**Kick-off: miniature wooden sideboard, 1:12**

Collectors who furnish our dining room at one inch to the foot keep asking for a sideboard to go with the table. We want a miniature wooden sideboard: a low cabinet on legs, with doors that really open. It is sold to adults as a collector's piece, not as a toy.

It stands against a wall panel that leaves room for 110 mm of width, 45 mm of depth and 90 mm of height, doors shut. Inside, it should take our 20 mm plates on two levels, laid flat or stood on edge. It must look like period furniture, with turned and carved work, visible grain and the dark red-brown gloss of the range. Mass is at most 60 g, so that the boxed piece stays in the 100 g postal band.

In use:
- Each door opens to at least 120 degrees. Two fingertips open it without the piece being held, and it stays where it is left on a level floor.
- With the doors open at any angle, the piece stands on a 10 degree slope.
- A hand steadying the top presses with up to 10 N. Each level inside carries 2 N.
- A careless fingertip puts 10 N on a handle, a door or a foot while the other hand holds the piece.
- The feet lie within 0.3 mm of one plane.
- Rooms range from 35 to 60 % relative humidity. Doors must not jam in any season.

We expect 3,000 a year, in batches of some hundreds. The factory cost should stay under 16 euros, packing excluded.

We have the usual miniatures workshop: spray booth, lathes, laser cutter, saws and planers, CNC routers, resin casting, a sanding room, steam bending and a small metal bench. Regular suppliers cover veneers, sheet and solid timber, wire, castings, etched brass, miniature hardware, glass and textiles.

The designer's answer:

I start with the plates. Two levels of 20 mm plates with a 3 mm shelf between them need 43 mm of height. I take 48 mm between the boards, which leaves 22.5 mm on each level, and 23 mm of depth. With 5 mm boards and 21 mm legs the piece is 79 mm high. A 1.2 m sideboard scales to 100 mm of width, and I make it 40 mm deep.

**Where the cupboard ends**

The obvious layout is a cupboard over the full width. At the 110 mm limit its two doors would reach about 51.5 mm each from their hinges. Cherry moves about 0.25 % across the grain per point of moisture, and 35 to 60 % humidity is about 4 points, so the pair would grow by 103 x 0.0025 x 4 = 1.0 mm. The gap between them would have to be ugly. It would also leave no place for turned posts.

So I centre a 70 mm cupboard and leave the ends open, with a turned post at each corner. The doors now reach 30.9 mm each and grow by 61.8 x 0.0025 x 4 = 0.6 mm together. I set the gap at 1.2 mm. Varnish and pin play take about 0.2, so doors made in the driest season still have about 0.4 mm in the dampest.

The posts limit the swing. The hinge axis is 14.5 mm inward of the post's axis and 5.5 mm behind it, and the door's face meets the 7.5 mm post at 137 degrees. On the same board an 80 mm cupboard would stop at 118, short of the 120 asked. So I stay at 70 mm.

**Hanging a 4 mm door**

Leaf hinges would mean four hinges and, at four screws each, sixteen screws in edges 4 mm thick. The cost aim rules that out. Instead each door turns on two stainless pins of 0.8 mm wire, 6.5 mm long, one at each board. The boards trap the door, so nothing else is needed to keep it on.

The axis lies in the middle of the door's thickness, 2.5 mm in front of the side's edge. A square hinge edge would swing a corner of 2 x 1.41 = 2.8 mm radius into the side, so I round it to 2 mm about the pin. The door stands on a 0.5 mm heel round the lower pin, which sets the gap underneath, and 0.5 mm remains above.

It must stay where it is left, yet open without dragging the piece along. A magnet would hold it only when shut. I let the wood grip the lower pin: the hole in the heel is 0.9 mm for the first 1 mm, then 0.7. That leaves 1.8 mm of the pin gripped. Cherry crushes across the grain at about 4.8 MPa, which caps the drag at 0.3 x 4.8 x π x 0.8 x 1.8 x 0.4 = 2.6 N mm, or 0.09 N at the knob, 28 mm out. The unheld piece tips at about 0.52 x 18 / 50 = 0.19 N and slides at about 0.16 N, so the door should move first.

Ten newtons down on the knob is harsher. It gives 10 x 28 / 47.8 = 5.9 N sideways on each pin. The lower pin bends over 2.5 mm, and 5.9 x 2.5 / 0.05 = 295 MPa would be acceptable in drawn brass wire, which yields near 400. Low on the free edge of a fully open door, 10 N in the opening direction levers against the post, 14.4 mm from the axis. The lower pin then takes up to 10 x 30.9 / 14.4 - 10 = 11.5 N, or 11.5 x 2.5 / 0.05 = 575 MPa, so there brass would bend. A 4 mm door wants a thin pin, so all four are of spring-hard stainless wire, which yields above 1,000 MPa but is harder to cut.

**Wood that moves, and wood that weighs**

Rosewood would give the colour without a tint. But the piece holds about 87 cm³ of wood (boards 38, case 24, doors 12, the rest 13), and at 0.85 g/cm³ that is 74 g. Cherry at 0.6 gives 52 g, so I use cherry under a red-brown tinted gloss varnish, darker on posts and legs.

The boards' grain runs lengthwise and the sides' upright, so both move in depth together. A solid back would fight either the boards' length or the cupboard's height. I make it of 3 mm plywood, which also stops the case racking.

Framed doors would move less than slabs, but need about five pieces each. I cut each door from one slab and rout two round-headed panel outlines in it, 0.8 mm deep, with a 2 mm ball cutter.

**Getting the load to the floor**

The posts are 48 mm between shoulders, and the top seats on them. Its housings are 1.9 mm deep for panels that enter 1.5, so a panel sawn slightly long cannot lift the top and spoil the door gaps. In the base the housings are 1.5 mm deep and the panels stand on their floors.

The legs are cabriole, with an 8 mm knee and a 4.2 mm ankle. Ten newtons sideways at a foot puts 10 x 20 = 200 N mm on the 4 mm square tenon: 200 / 10.7 = 19 MPa, against about 85 for cherry along the grain. A plain butt joint would rest on end-grain glue alone. Each leg is symmetrical about its diagonal, so one form serves all four corners. A carved apron, tongued into the base, braces the front pair.

**Making three thousand**

Moulds would hide the grain, and a laser would char the edges. The boards are routed from planed strip, with one pattern of post and pivot holes for both, so that the pivots line up. Sides, doors and apron are routed too. Inside corners keep the cutter's radius: 0.8 mm in the housings, so the sides' edges are rounded to 0.7. Back and shelf are sawn to length, with 0.4 mm of play for scatter. Posts and knobs are turned with the grain along them. The legs are routed to one curve from two sides of a square stick, then tumbled. The apron's flower and leaves are vee cuts of one depth, since hand carving would break the cost aim. No finished part is bought, only timber, plywood and wire; the wire is cut with an abrasive disc and tumbled.

All the wood is varnished first, with glue faces and holes bare. Each door gets its knob and upper pin, and the base its lower pins. Sides go into the base, the shelf slides in from the rear, and the back drops in behind it. Posts follow, then the doors on their pins, then the top, before the cupboard's glue sets. The apron and the legs are glued underneath, and the piece sets standing on a flat plate.

**Check**

- Size: met, 100 x 40 x 79 mm. The knobs stay 2.5 mm behind the boards' front edge.
- Plates on two levels: met, 22.5 mm high and 23 deep on each.
- Turned and carved work, grain and colour: provided; the colour is to be tested against the range.
- Mass: met by calculation, about 52 g.
- Door travel: met, 137 degrees.
- Light opening, staying put: to be tested. The sum holds for new doors; wear will ease the grip, and there is no catch behind it. How many openings the grip lasts has to be found before release; if too few, the heel needs a drag that takes up wear.
- Slope: met. At 90 degrees the doors bring the centre of mass 1.2 mm forward and 48 mm up, and the front soles end 17.9 mm out, so it tips at atan(16.7 / 48) = 19 degrees.
- 10 N on the top: met for strength; with all of it on the outer corner of one sole, 2.5 mm off the ankle's axis each way, that ankle sees 0.6 + 2 x 10 x 2.5 / 12.3 = 4.7 MPa, against about 49 for cherry pressed along the grain. Pressed in the outermost 1 mm at the front or rear, or 2 mm at the ends, the piece tips. There the need is missed: the soles must stand further out, or the top overhang them less.
- 2 N inside: met; the shelf sees 0.9 MPa of the 85 or so that cherry bears, and the thicker base less.
- 10 N from a fingertip: missed on paper at the knob and low on an open door, where the wood round the lower pin is pressed past crushing; the rest to be tested. The pin itself stays below its yield. Tenons pass on paper at 19 MPa, and knob stems, pushed at the very tip, at 10 x 5 / 0.673 = 74, both against about 85, but the wood round them relies on the glue and the shoulders. With the push on the knob, the wood round the lower pin sees 5.9 / (0.8 x 1.8) = 4.1 MPa on top of its grip, and such a push may loosen it. Low on the open door it is 11.5 / (0.8 x 1.8) = 8.0 MPa, where cherry crushes at 4.8. The heel must bear on a longer stretch of pin, whose length and fit have to be worked out so that the drag does not rise and the longer lever does not bend the wire.
- Feet within 0.3 mm: to be tested.
- Humidity: met by calculation, with about 0.4 mm left between the doors, less the scatter of making. The price is a visible gap that changes with the season.
- 3,000 a year: suits routing and turning in batches.
- Cost: not costed; that has to be done, against the 16 euros, before the first batch. Repeated legs, posts and sides, slab doors and plain pins serve it.

Two thin places remain. The eased edges leave 1.15 mm of wood at the mouth of the door's lower hole, and the base has 0.76 mm between a post's socket and a leg's mortise. Whether either splits under the 10 N pushes is still to be worked out.

The model below still has the pins' short bearing in the heels, and the top's overhang beyond the soles. I will not release it until both are changed, because a careless push could spoil a door through the one and tip the piece through the other.

design.py (build123d, millimetres) builds the pieces and their assembly, and ends with product, the parts list, where each made piece names the folder of its shop programs. Its other words: bodies: what moves as one, the first standing still; joins: how the copies of a body hold; joints: a tree, each at 0 in the pose drawn; holds_by: the pair that keeps a setting, or hand, or load; stops: copies that meet at the end of a range; order: each copy with the way it comes from, and how far; show: about six seconds of the product at work; carries: the load of its use; yearly: how many are made in a year; spec: the ratings, loads, sizes and flows of such a product.

FILE: design.py
"""Dollhouse sideboard: a two-door cupboard between turned posts, on cabriole legs."""
from math import asin, atan2, degrees, hypot

from build123d import *


# Top and base
WIDTH, DEPTH, BOARD_T = 100, 40, 5
BOARD_CORNER = 0.6
EASE = 0.4  # chamfer on the boards' upper edges, the shelf's front and the doors' ends
CLEAR_H = 48  # between the boards
FIT = 0.1  # room for glue
SAW_PLAY = 0.4  # room for the scatter of sawn lengths

# Cupboard
CASE_W, SIDE_T = 70, 4
PANEL_T = 3  # the shelf; the apron and the plywood back are as thick
CASE_REAR = 18  # outer face of the back
HOUSING = 1.5  # depth of the housings and rebates, and height of the apron's tongue
HOUSING_R = 0.8  # what the cutter leaves in the housings' corners and at the root of the apron's tongue

# Doors
DOOR_T, DOOR_EDGE_R, DOOR_CORNER = 4, 1, 2
DOOR_GAP = 0.5  # above and below
MEET_GAP = 1.2  # between the shut doors, enough for a damp season's swelling
HEEL_RAMP = 1.5  # a door stands on a heel round its lower pin, as high as the gap
HINGE_GAP = 0.5  # to the front edge of the side
HINGE_X, HINGE_Y = 31.5, -10.5
LEFT_OPEN, RIGHT_OPEN = 78, 69  # degrees from shut
ARCH_W, ARCH_H, ARCH_CORNER = 8, 30, 1.2  # centre line of a panel's groove
ARCH_X, ARCH_PITCH = 15, 11.5  # middle of the pair, from the hinge
GROOVE_D, GROOVE_DEPTH = 2, 0.8
PIN_D, PIN_L, PIN_LEAD = 0.8, 6.5, 0.2  # spring-hard stainless wire with a lead-in at each end
PIN_IN_DOOR = 3
PIN_SEAT = 0.85  # blind holes, to whose floors the pins are glued: the lower in the base, the upper in the door
PIN_RUN, RUN_L = 0.9, 1  # running holes in the top, and the first length of those in the doors' heels
PIN_DRAG = 0.7  # beyond that, the wood drags on the pin's end with about 0.1 N at the knob and keeps the door set
PIVOT_MOUTH = 2  # countersinks in the boards, which guide the pins in

# Knobs
KNOB_D, KNOB_L, NECK_D, NECK_L = 3.8, 5, 2.8, 0.8
KNOB_X = 28  # from the hinge
STEM_HOLE, STEM_L = 2, 2

# Posts
POST_D, POST_END_D, POST_INSET = 7.5, 7.2, 4
FOOT_H, COLLAR_H, BEAD_PITCH = 4.5, 3.5, 3
FLARE_D, FLARE_SHOULDER = 6.9, 0.8  # the foot narrows toward the first bead
LOWER_BEADS, UPPER_BEADS = 4, 5
QUIRK_D = 5  # where neighbouring beads would meet
QUIRK_R = 0.55  # root between two beads
SOCKET_D, SOCKET_MOUTH, SPIGOT_L = 3, 4, 2.3
END_PLAY = 0.2  # beyond spigots, stems and the apron's tongue

# Legs: the rear pair repeats the front pair
LEG_H, LEG_SQUARE = 21, 8
LEG_X, LEG_Y = 39.5, 12  # inner faces
LEG_OUTER = [(5.9, 0), (7.2, 1.7), (5.4, 4), (5.7, 8.5), (8.3, 16.8), (6.6, LEG_H)]  # S-curve's corners: outward, upward
LEG_OUTER_R = [1.5, 3.5, 10, 5]  # toe, instep, shin, knee
LEG_INNER = [(1.8, 0), (1.1, 1.7), (1.6, 10.5), (0, 13.5), (0, LEG_H)]
LEG_INNER_R = [2, 5, 3]  # heel, hollow, foot of the flat that takes the apron
ARRIS_R = 1
GOUGE_D = 1.5
GOUGE_CUTS = [  # axes of the leaf's cuts on each outer face of a knee
    [(3.2, 8.2, 15.3), (3.8, 7.3, 12.6)],
    [(5, 7.1, 11.6), (6.8, 6.8, 11)],
    [(6, 8.1, 14.8), (7.8, 7.8, 14.2)]]
TENON, TENON_L = 4, 3  # square, flush with the inner faces
RELIEF_D, RELIEF_PITCH = 1, 3.5  # drilled corners of a mortise

# Apron
APRON_FRONT = -18
TONGUE_L, TONGUE_T = 70, 1.5  # along the rear of its top edge
APRON_END_H, APRON_MID_H, APRON_LOBE_R = 7, 10.6, 4
NOTCH_W, NOTCH_H, NOTCH_R = 6.5, 2.6, 1
CARVE_W, CARVE_DEPTH = 0.9, 0.4
FLOWER_DROP, FLOWER_R = 5, 1.7  # its heart, under the apron's top edge
CARVING = [  # right half, each cut an arc through three points
    [(1.8, -3), (2.6, -1.6), (4.4, -1)],  # petals
    [(5.6, -1.1), (6.9, -2.6), (6.2, -4.3)],
    [(6.2, -5.4), (6.7, -7.2), (5.2, -8.7)],
    [(11.4, -3.9), (12.4, -5.4), (11.2, -7.2)],
    [(7.8, -4.2), (11.5, -2.4), (16, -1.4)],  # leaves
    [(7.6, -5.6), (9, -6.6), (10.4, -7.9)],
    [(14, -4.6), (18, -3), (23, -1.9)],
    [(15, -5.5), (19, -6.1), (23, -7)],
    [(23.5, -4.2), (27.5, -2.8), (32, -2)],
    [(25, -5), (28.5, -5), (32, -5.6)],
    [(33, -2.6), (33.6, -3.8), (33.2, -5.2)]]

# Sizes that follow
FLOOR_Z = LEG_H + BOARD_T
CEILING_Z = FLOOR_Z + CLEAR_H
CASE_FRONT = HINGE_Y + DOOR_T / 2 + HINGE_GAP
SIDE_W, SIDE_H = CASE_REAR - CASE_FRONT, CLEAR_H + 2 * HOUSING
INSIDE_W = CASE_W - 2 * SIDE_T
PANEL_W, SHELF_D = INSIDE_W + 2 * HOUSING - SAW_PLAY, SIDE_W - PANEL_T
DOOR_H, DOOR_REACH = CLEAR_H - 2 * DOOR_GAP, HINGE_X - MEET_GAP / 2
PIVOT_DEPTH, MORTISE_DEPTH = PIN_L - PIN_IN_DOOR, TENON_L + SAW_PLAY
APRON_L = 2 * LEG_X - FIT
POST_X, POST_Y = WIDTH / 2 - POST_INSET, DEPTH / 2 - POST_INSET
LOWER_QUIRKS = [FOOT_H + i * BEAD_PITCH for i in range(LOWER_BEADS + 1)]
UPPER_QUIRKS = [CLEAR_H - COLLAR_H - i * BEAD_PITCH for i in range(UPPER_BEADS, -1, -1)]
CORNERS = [(-1, -1), (1, -1), (1, 1), (-1, 1)]
POSTS = [(i * POST_X, j * POST_Y) for i, j in CORNERS]
MORTISES = [(i * (LEG_X + TENON / 2), j * (LEG_Y + TENON / 2)) for i, j in CORNERS]
RELIEFS = [(x + i * RELIEF_PITCH / 2, y + j * RELIEF_PITCH / 2) for x, y in MORTISES for i, j in CORNERS]
PIVOTS = [(-HINGE_X, HINGE_Y), (HINGE_X, HINGE_Y)]
ON_FLOOR = (Align.CENTER, Align.CENTER, Align.MIN)


def housing():
    """The U in which the sides and the back stand."""
    with BuildSketch() as plan:
        with Locations((0, CASE_REAR + FIT)):
            Rectangle(CASE_W + 2 * FIT, SIDE_W + 2 * FIT, align=(Align.CENTER, Align.MAX))
        with Locations((0, CASE_REAR - PANEL_T - FIT)):
            Rectangle(INSIDE_W - 2 * FIT, SIDE_W, align=(Align.CENTER, Align.MAX), mode=Mode.SUBTRACT)
        rows = plan.vertices().group_by(Axis.Y)
        fillet(rows[0] + rows[-1], HOUSING_R)
    return plan.sketch


def apron_groove():
    with BuildSketch() as plan:
        with Locations((0, APRON_FRONT + PANEL_T - TONGUE_T / 2)):
            SlotCenterToCenter(TONGUE_L + 2 * HOUSING_R, TONGUE_T + FIT)
    return plan.sketch


def board(housing_depth, pin_hole):
    """Top or base, with the face that takes the joints upward."""
    with BuildPart() as part:
        with BuildSketch():
            RectangleRounded(WIDTH, DEPTH, BOARD_CORNER)
        extrude(amount=-BOARD_T)
        extrude(housing(), housing_depth, dir=(0, 0, -1), mode=Mode.SUBTRACT)
        with Locations(POSTS):
            CounterSinkHole(SOCKET_D / 2, SOCKET_MOUTH / 2, SPIGOT_L + END_PLAY, 90)
        with Locations(PIVOTS):
            CounterSinkHole(pin_hole / 2, PIVOT_MOUTH / 2, PIVOT_DEPTH, 90)
    return part.part


def make_top():
    """It seats on the posts' shoulders; sides, back and pins have room above them."""
    with BuildPart() as top:
        add(board(HOUSING + SAW_PLAY, PIN_RUN), rotation=(0, 180, 0))
        chamfer(top.faces().sort_by(Axis.Z)[-1].edges(), EASE)
    return top.part


def make_base():
    with BuildPart() as base:
        add(board(HOUSING, PIN_SEAT))
        chamfer(base.faces().filter_by(Plane.XY).group_by(Axis.Z)[-1].sort_by(SortBy.AREA)[-1].outer_wire().edges(), EASE)
        with BuildSketch(Plane.XY.offset(-BOARD_T)):
            with Locations(MORTISES):
                Rectangle(TENON + FIT, TENON + FIT)
            with Locations(RELIEFS):
                Circle(RELIEF_D / 2)
        extrude(amount=MORTISE_DEPTH, mode=Mode.SUBTRACT)
        with BuildSketch(Plane.XY.offset(-BOARD_T)):
            add(apron_groove())
        extrude(amount=HOUSING + END_PLAY, mode=Mode.SUBTRACT)
    return base.part


def make_side():
    """Inner face on x = 0, front edge on y = 0; turned end for end, it is the other side."""
    with BuildPart() as side:
        Box(SIDE_T, SIDE_W, SIDE_H, align=(Align.MIN, Align.MIN, Align.CENTER))
        fillet(side.edges().filter_by(Axis.Z), HOUSING_R - FIT)
        with BuildSketch(Plane.YZ):
            Rectangle(SIDE_W, PANEL_T + FIT, align=(Align.MIN, Align.CENTER))  # housing for the shelf
            with Locations((SHELF_D, 0)):
                Rectangle(PANEL_T, SIDE_H, align=(Align.MIN, Align.CENTER))  # rebate for the back
        extrude(amount=HOUSING, mode=Mode.SUBTRACT)
    return side.part


def make_back():
    with BuildPart() as back:
        Box(PANEL_W, PANEL_T, SIDE_H)
    return back.part


def make_shelf():
    with BuildPart() as shelf:
        Box(PANEL_W, SHELF_D, PANEL_T)
        chamfer(shelf.edges().filter_by(Axis.X).group_by(Axis.Y)[0], EASE)
    return shelf.part


def arches():
    """Centre lines of the two round-headed grooves, on the face of the left door."""
    with BuildSketch(Plane.XZ.offset(DOOR_T / 2 + GROOVE_D / 2 - GROOVE_DEPTH)) as outlines:
        with Locations((ARCH_X, DOOR_H / 2)), GridLocations(ARCH_PITCH, 0, 2, 1):
            SlotOverall(ARCH_H, ARCH_W, rotation=90)
        with Locations((ARCH_X, (DOOR_H - ARCH_H) / 2)), GridLocations(ARCH_PITCH, 0, 2, 1):
            Rectangle(ARCH_W, ARCH_H / 2, align=(Align.CENTER, Align.MIN))
        fillet(outlines.vertices().group_by(Axis.Y)[0], ARCH_CORNER)
    return outlines.sketch.wires()


def door_outline():
    """The left door from the front, with its heel under the hinge edge."""
    r = DOOR_T / 2
    with BuildSketch(Plane.XZ) as outline:
        Polygon((-r, -DOOR_GAP), (r, -DOOR_GAP), (r + HEEL_RAMP, 0), (DOOR_REACH, 0), (DOOR_REACH, DOOR_H), (-r, DOOR_H), align=None)
        fillet(outline.vertices().group_by(Axis.X)[-1], DOOR_CORNER)
    return outline.sketch


def make_left_door():
    """Hinge axis on z, face toward -y."""
    with BuildPart() as door:
        extrude(door_outline(), DOOR_T / 2, both=True)
        chamfer(door.faces().filter_by(Plane.XZ).edges(), EASE)
        with BuildSketch() as plan:
            Rectangle(DOOR_REACH, DOOR_T, align=(Align.MIN, Align.CENTER))
            fillet(plan.vertices().group_by(Axis.X)[-1], DOOR_EDGE_R)
            Circle(DOOR_T / 2)  # the hinge edge is rounded about the pins
        extrude(amount=CLEAR_H, both=True, mode=Mode.INTERSECT)
        for path in arches():
            with BuildSketch(Plane(path @ 0, x_dir=(0, -1, 0), z_dir=path % 0)):
                Circle(GROOVE_D / 2)
            sweep(path=path, mode=Mode.SUBTRACT)
        with Locations(Plane.XZ.offset(DOOR_T / 2)), Locations((KNOB_X, DOOR_H / 2)):
            Hole(STEM_HOLE / 2, STEM_L + END_PLAY)
        with Locations((0, 0, DOOR_H)):
            Hole(PIN_SEAT / 2, PIN_IN_DOOR)
        with Locations(Plane.XY.offset(-DOOR_GAP).reverse()):
            CounterBoreHole(PIN_DRAG / 2, PIN_RUN / 2, RUN_L, PIN_IN_DOOR + SAW_PLAY)
    return door.part


def make_right_door():
    return mirror(make_left_door(), Plane.YZ)


def knob_outline():
    """From the tip to the door's face."""
    with BuildLine() as outline:
        dome = RadiusArc((0, KNOB_L), (KNOB_D / 2, KNOB_L - KNOB_D / 2), KNOB_D / 2)
        swell = TangentArc(dome @ 1, (NECK_D / 2, NECK_L), tangent=dome % 1)
        Line(swell @ 1, (NECK_D / 2, 0))
    return outline.wire()


def make_knob():
    with BuildPart() as knob:
        with BuildSketch(Plane.XZ):
            with BuildLine():
                add(knob_outline())
                Polyline((NECK_D / 2, 0), (0, 0), (0, KNOB_L))
            make_face()
        revolve(axis=Axis.Z)
        Cylinder((STEM_HOLE - FIT) / 2, STEM_L, align=(Align.CENTER, Align.CENTER, Align.MAX))
    return knob.part


def post_section():
    """Half the post between its shoulders: foot, beads, barrel, beads, collar."""
    r, end, quirk, half = POST_D / 2, POST_END_D / 2, QUIRK_D / 2, BEAD_PITCH / 2
    lower, upper = LOWER_QUIRKS, UPPER_QUIRKS
    with BuildSketch() as section:
        with BuildLine():
            Polyline((end, upper[-1] + half), (end, CLEAR_H), (0, CLEAR_H), (0, 0), (end, 0))
            flare = Line((end, 0), (FLARE_D / 2, FOOT_H - FLARE_SHOULDER))
            TangentArc(flare @ 1, (quirk, lower[0]), tangent=flare % 1)
            for z in lower[:-1] + upper[:-1]:
                ThreePointArc((quirk, z), (r, z + half), (quirk, z + BEAD_PITCH))
            barrel = Line((r, lower[-1] + half), (r, upper[0] - half))
            TangentArc(barrel @ 0, (quirk, lower[-1]), tangent=(0, -1))
            TangentArc(barrel @ 1, (quirk, upper[0]), tangent=(0, 1))
            TangentArc((end, upper[-1] + half), (quirk, upper[-1]), tangent=(0, -1))
        make_face()
        fillet(section.vertices().group_by(Axis.X)[1], QUIRK_R)
    return section.sketch


def make_post():
    with BuildPart() as post:
        with BuildSketch(Plane.XZ):
            add(post_section())
        revolve(axis=Axis.Z)
        with Locations((0, 0, -SPIGOT_L)):
            Cylinder((SOCKET_D - FIT) / 2, CLEAR_H + 2 * SPIGOT_L, align=ON_FLOOR)
    return post.part


def leg_curves():
    """Outer and inner S-curve, each from the sole up."""
    return FilletPolyline(LEG_OUTER, radius=LEG_OUTER_R), FilletPolyline(LEG_INNER, radius=LEG_INNER_R)


def gouge_cuts():
    """The cuts that outline a leaf over the knee: those on its +y face, and those on its +x face."""
    return [[Vector(p) for p in cut] for cut in GOUGE_CUTS], [[Vector(y, x, z) for x, y, z in cut] for cut in GOUGE_CUTS]


def make_leg():
    """Inner faces on x = 0 and y = 0; the same S-curve is cut from the front and from the end."""
    curves, (front_cuts, end_cuts) = leg_curves(), gouge_cuts()
    with BuildPart() as leg:
        for plane, mode in ((Plane.XZ, Mode.ADD), (Plane.YZ, Mode.INTERSECT)):
            with BuildSketch(plane):
                with BuildLine():
                    add(curves)
                    Line(LEG_OUTER[0], LEG_INNER[0])
                    Line(LEG_OUTER[-1], LEG_INNER[-1])
                make_face()
            extrude(amount=2 * LEG_SQUARE, both=True, mode=mode)
        upright = leg.edges().filter_by(Plane.XY, reverse=True)
        fillet([e for e in upright if max(e.center().X, e.center().Y) > LEG_SQUARE / 2], ARRIS_R)  # all but the inner arris
        for start, end in front_cuts + end_cuts:
            with BuildSketch(Plane((start + end) / 2, x_dir=end - start, z_dir=(end - start).cross(Vector(1, 1, 0)))):
                SlotCenterToCenter((end - start).length, GOUGE_D)
                split(bisect_by=Plane.XZ)
            revolve(axis=Axis(start, end - start), mode=Mode.SUBTRACT)
        with Locations((0, 0, LEG_H)):
            Box(TENON, TENON, TENON_L, align=Align.MIN)
    return leg.part


def apron_outline():
    with BuildSketch() as outline:
        with BuildLine():
            Polyline((0, HOUSING), (TONGUE_L / 2, HOUSING), (TONGUE_L / 2, 0), (APRON_L / 2, 0), (APRON_L / 2, -APRON_END_H),
                     (NOTCH_W / 2, -APRON_MID_H), (0, NOTCH_H - APRON_MID_H))
            mirror(about=Plane.YZ)
        make_face()
        fillet(outline.vertices().group_by(Axis.Y)[-2].sort_by(Axis.X)[1:3], HOUSING_R)
        fillet(outline.vertices().group_by(Axis.Y)[0], APRON_LOBE_R)
        fillet(outline.vertices().sort_by_distance((0, NOTCH_H - APRON_MID_H))[0], NOTCH_R)
    return outline.sketch


def carving():
    """Centre lines of the flower and its leaves."""
    heart = [(0, FLOWER_R - FLOWER_DROP), (FLOWER_R, -FLOWER_DROP), (0, -FLOWER_R - FLOWER_DROP)]
    return [ThreePointArc(*[(side * x, y) for x, y in cut]).edge() for side in (-1, 1) for cut in [heart, *CARVING]]


def make_apron():
    """Face on z = 0, top edge on y = 0."""
    cuts = carving()
    with BuildPart() as apron:
        extrude(apron_outline(), PANEL_T, dir=(0, 0, -1))
        Box(APRON_L, HOUSING, PANEL_T - TONGUE_T, align=(Align.CENTER, Align.MIN, Align.MAX), mode=Mode.SUBTRACT)  # rebate
        with BuildSketch():
            for cut in cuts:
                SlotArc(cut, CARVE_W)
        extrude(amount=-CARVE_DEPTH, taper=45, mode=Mode.SUBTRACT)
    return apron.part


def make_hinge_pin():
    with BuildPart() as pin:
        Cylinder(PIN_D / 2, PIN_L, align=ON_FLOOR)
        chamfer(pin.edges().filter_by(GeomType.CIRCLE), PIN_LEAD)
    return pin.part


if __name__ == "__main__":
    side, post, leg, knob, pin = make_side(), make_post(), make_leg(), make_knob(), make_hinge_pin()
    middle = FLOOR_Z + CLEAR_H / 2
    left = Location((*PIVOTS[0], FLOOR_Z + DOOR_GAP), (0, 0, -LEFT_OPEN))
    right = Location((*PIVOTS[1], FLOOR_Z + DOOR_GAP), (0, 0, RIGHT_OPEN))
    assembly = Compound(children=[
        Location((0, 0, FLOOR_Z)) * make_base(),  # Base-1
        Location((0, 0, CEILING_Z)) * make_top(),  # Top-1
        Location((-INSIDE_W / 2, CASE_FRONT, middle), (0, 180, 0)) * side,  # Side-1
        Location((INSIDE_W / 2, CASE_FRONT, middle)) * side,  # Side-2
        Location((0, CASE_REAR - PANEL_T / 2, middle)) * make_back(),  # Back-1
        Location((0, CASE_FRONT + SHELF_D / 2, middle)) * make_shelf(),  # Shelf-1
        *[Location((x, y, FLOOR_Z)) * post for x, y in POSTS],  # Post
        *[Location((i * LEG_X, j * LEG_Y, 0), (0, 0, degrees(atan2(j, i)) - 45)) * leg for i, j in CORNERS],  # Leg
        Location((0, APRON_FRONT, LEG_H), (90, 0, 0)) * make_apron(),  # Apron-1
        left * make_left_door(),  # Left door-1
        right * make_right_door(),  # Right door-1
        left * Location((KNOB_X, -DOOR_T / 2, DOOR_H / 2), (90, 0, 0)) * knob,  # Knob-1
        right * Location((-KNOB_X, -DOOR_T / 2, DOOR_H / 2), (90, 0, 0)) * knob,  # Knob-2
        *[Location((x, y, z)) * pin for z in (FLOOR_Z + PIN_IN_DOOR - PIN_L, CEILING_Z - DOOR_GAP - PIN_IN_DOOR) for x, y in PIVOTS],  # Hinge pin
    ])

# A door shuts against the shelf, and opens until its face meets the front post.
SHUT = -degrees(asin(HINGE_GAP / (DOOR_REACH - DOOR_EDGE_R)))
TO_POST = (HINGE_X - POST_X, POST_Y + HINGE_Y)
WIDE = degrees(atan2(TO_POST[1], TO_POST[0]) - asin((POST_D + DOOR_T) / 2 / hypot(*TO_POST)))
FOUR = range(1, 5)

product = {
    "name": "Dollhouse sideboard, 1:12",
    "yearly": 3000,
    "pieces": {
        "Base": {"folder": "base", "material": "cherry", "finish": "cherry"},
        "Top": {"folder": "top", "material": "cherry", "finish": "cherry"},
        "Side": {"folder": "side", "material": "cherry", "finish": "cherry"},
        "Back": {"folder": "back", "material": "plywood", "finish": "cherry"},
        "Shelf": {"folder": "shelf", "material": "cherry", "finish": "cherry"},
        "Post": {"folder": "post", "material": "cherry", "finish": "mahogany"},
        "Leg": {"folder": "leg", "material": "cherry", "finish": "mahogany"},
        "Apron": {"folder": "apron", "material": "cherry", "finish": "cherry"},
        "Left door": {"folder": "left_door", "material": "cherry", "finish": "cherry"},
        "Right door": {"folder": "right_door", "material": "cherry", "finish": "cherry"},
        "Knob": {"folder": "knob", "material": "cherry", "finish": "cherry"},
        "Hinge pin": {"folder": "hinge_pin", "material": "stainless steel 302", "finish": "stainless steel"}},
    "bodies": {
        "carcass": ["Base-1"],
        "left door": ["Left door-1", "Knob-1", "Hinge pin-3"],
        "right door": ["Right door-1", "Knob-2", "Hinge pin-4"]},
    "joins": [
        *[[a, b, "glue"] for a in ("Side-1", "Side-2", "Back-1") for b in ("Base-1", "Top-1", "Shelf-1")],
        *[["Back-1", b, "glue"] for b in ("Side-1", "Side-2")],
        *[[f"Post-{n}", b, "glue"] for n in FOUR for b in ("Base-1", "Top-1")],
        *[[f"Leg-{n}", "Base-1", "glue"] for n in FOUR],
        *[["Apron-1", b, "glue"] for b in ("Base-1", "Leg-1", "Leg-2")],
        *[[a, "Left door-1", "glue"] for a in ("Knob-1", "Hinge pin-3")],
        *[[a, "Right door-1", "glue"] for a in ("Knob-2", "Hinge pin-4")],
        *[[a, "Base-1", "glue"] for a in ("Hinge pin-1", "Hinge pin-2")]],

    "joints": [
        {"name": "left", "type": "hinge", "on": "carcass", "moves": "left door", "at": [*PIVOTS[0], FLOOR_Z], "axis": [0, 0, -1],
         "range": [SHUT - LEFT_OPEN, WIDE - LEFT_OPEN], "holds_by": ["Hinge pin-1", "Left door-1"]},
        {"name": "right", "type": "hinge", "on": "carcass", "moves": "right door", "at": [*PIVOTS[1], FLOOR_Z], "axis": [0, 0, 1],
         "range": [SHUT - RIGHT_OPEN, WIDE - RIGHT_OPEN], "holds_by": ["Hinge pin-2", "Right door-1"]}],

    "stops": [
        {"joint": "left", "at": SHUT - LEFT_OPEN, "between": ["Left door-1", "Shelf-1"]},
        {"joint": "left", "at": WIDE - LEFT_OPEN, "between": ["Left door-1", "Post-1"]},
        {"joint": "right", "at": SHUT - RIGHT_OPEN, "between": ["Right door-1", "Shelf-1"]},
        {"joint": "right", "at": WIDE - RIGHT_OPEN, "between": ["Right door-1", "Post-2"]}],
    "order": [  # the cupboard is built in the base's housing, which sets its width; the top goes on before that glue sets
        *[{"group": f"{door}, fitted", "steps": [
            {"put": [f"{door}-1"]},
            {"put": [f"Knob-{n}"], "from": list((Rot(Z=angle) * Pos(Y=-1)).position), "travel": 10},
            {"put": [f"Hinge pin-{n + 2}"], "from": [0, 0, 1], "travel": 10}]}
          for n, door, angle in ((1, "Left door", -LEFT_OPEN), (2, "Right door", RIGHT_OPEN))],
        {"put": ["Base-1"]},
        {"put": ["Hinge pin-1", "Hinge pin-2"], "from": [0, 0, 1], "travel": 10},
        {"put": ["Side-1", "Side-2"], "from": [0, 0, 1], "travel": 15},
        {"put": ["Shelf-1"], "from": [0, 1, 0], "travel": 30},
        {"put": ["Back-1"], "from": [0, 0, 1], "travel": 55},
        {"put": [f"Post-{n}" for n in FOUR], "from": [0, 0, 1], "travel": 60},
        {"put": ["@Left door, fitted"], "from": [0, 0, 1], "travel": 55},
        {"put": ["@Right door, fitted"], "from": [0, 0, 1], "travel": 55},
        {"put": ["Top-1"], "from": [0, 0, 1], "travel": 15},
        {"put": ["Apron-1"], "from": [0, 0, -1], "travel": 15},
        {"put": [f"Leg-{n}" for n in FOUR], "from": [0, 0, -1], "travel": 20}],
    "show": [
        {"move": {"left": -LEFT_OPEN, "right": -RIGHT_OPEN}, "seconds": 1.5},
        {"move": {"left": 120 - LEFT_OPEN}, "seconds": 1.5},
        {"move": {"right": 120 - RIGHT_OPEN}, "seconds": 1.5},
        {"move": {"left": 0, "right": 0}, "seconds": 1.5}],
    "carries": [{"on": ["Top-1"], "newtons": 10}, {"on": ["Shelf-1"], "newtons": 2}],
    "spec": {
        "size": [WIDTH, None, CEILING_Z + BOARD_T],
        "loads": [  # a firm fingertip, while the other hand holds the carcass
            {"joint": "left", "newtons": 10}, {"joint": "right", "newtons": 10},
            {"on": "Knob-1", "newtons": 10, "way": [0, 0, -1]},
            {"on": "Leg-3", "newtons": 10, "way": [1, 0, 0], "at": [LEG_X + LEG_SQUARE / 2, LEG_Y + LEG_SQUARE / 2, 1]}]},
}
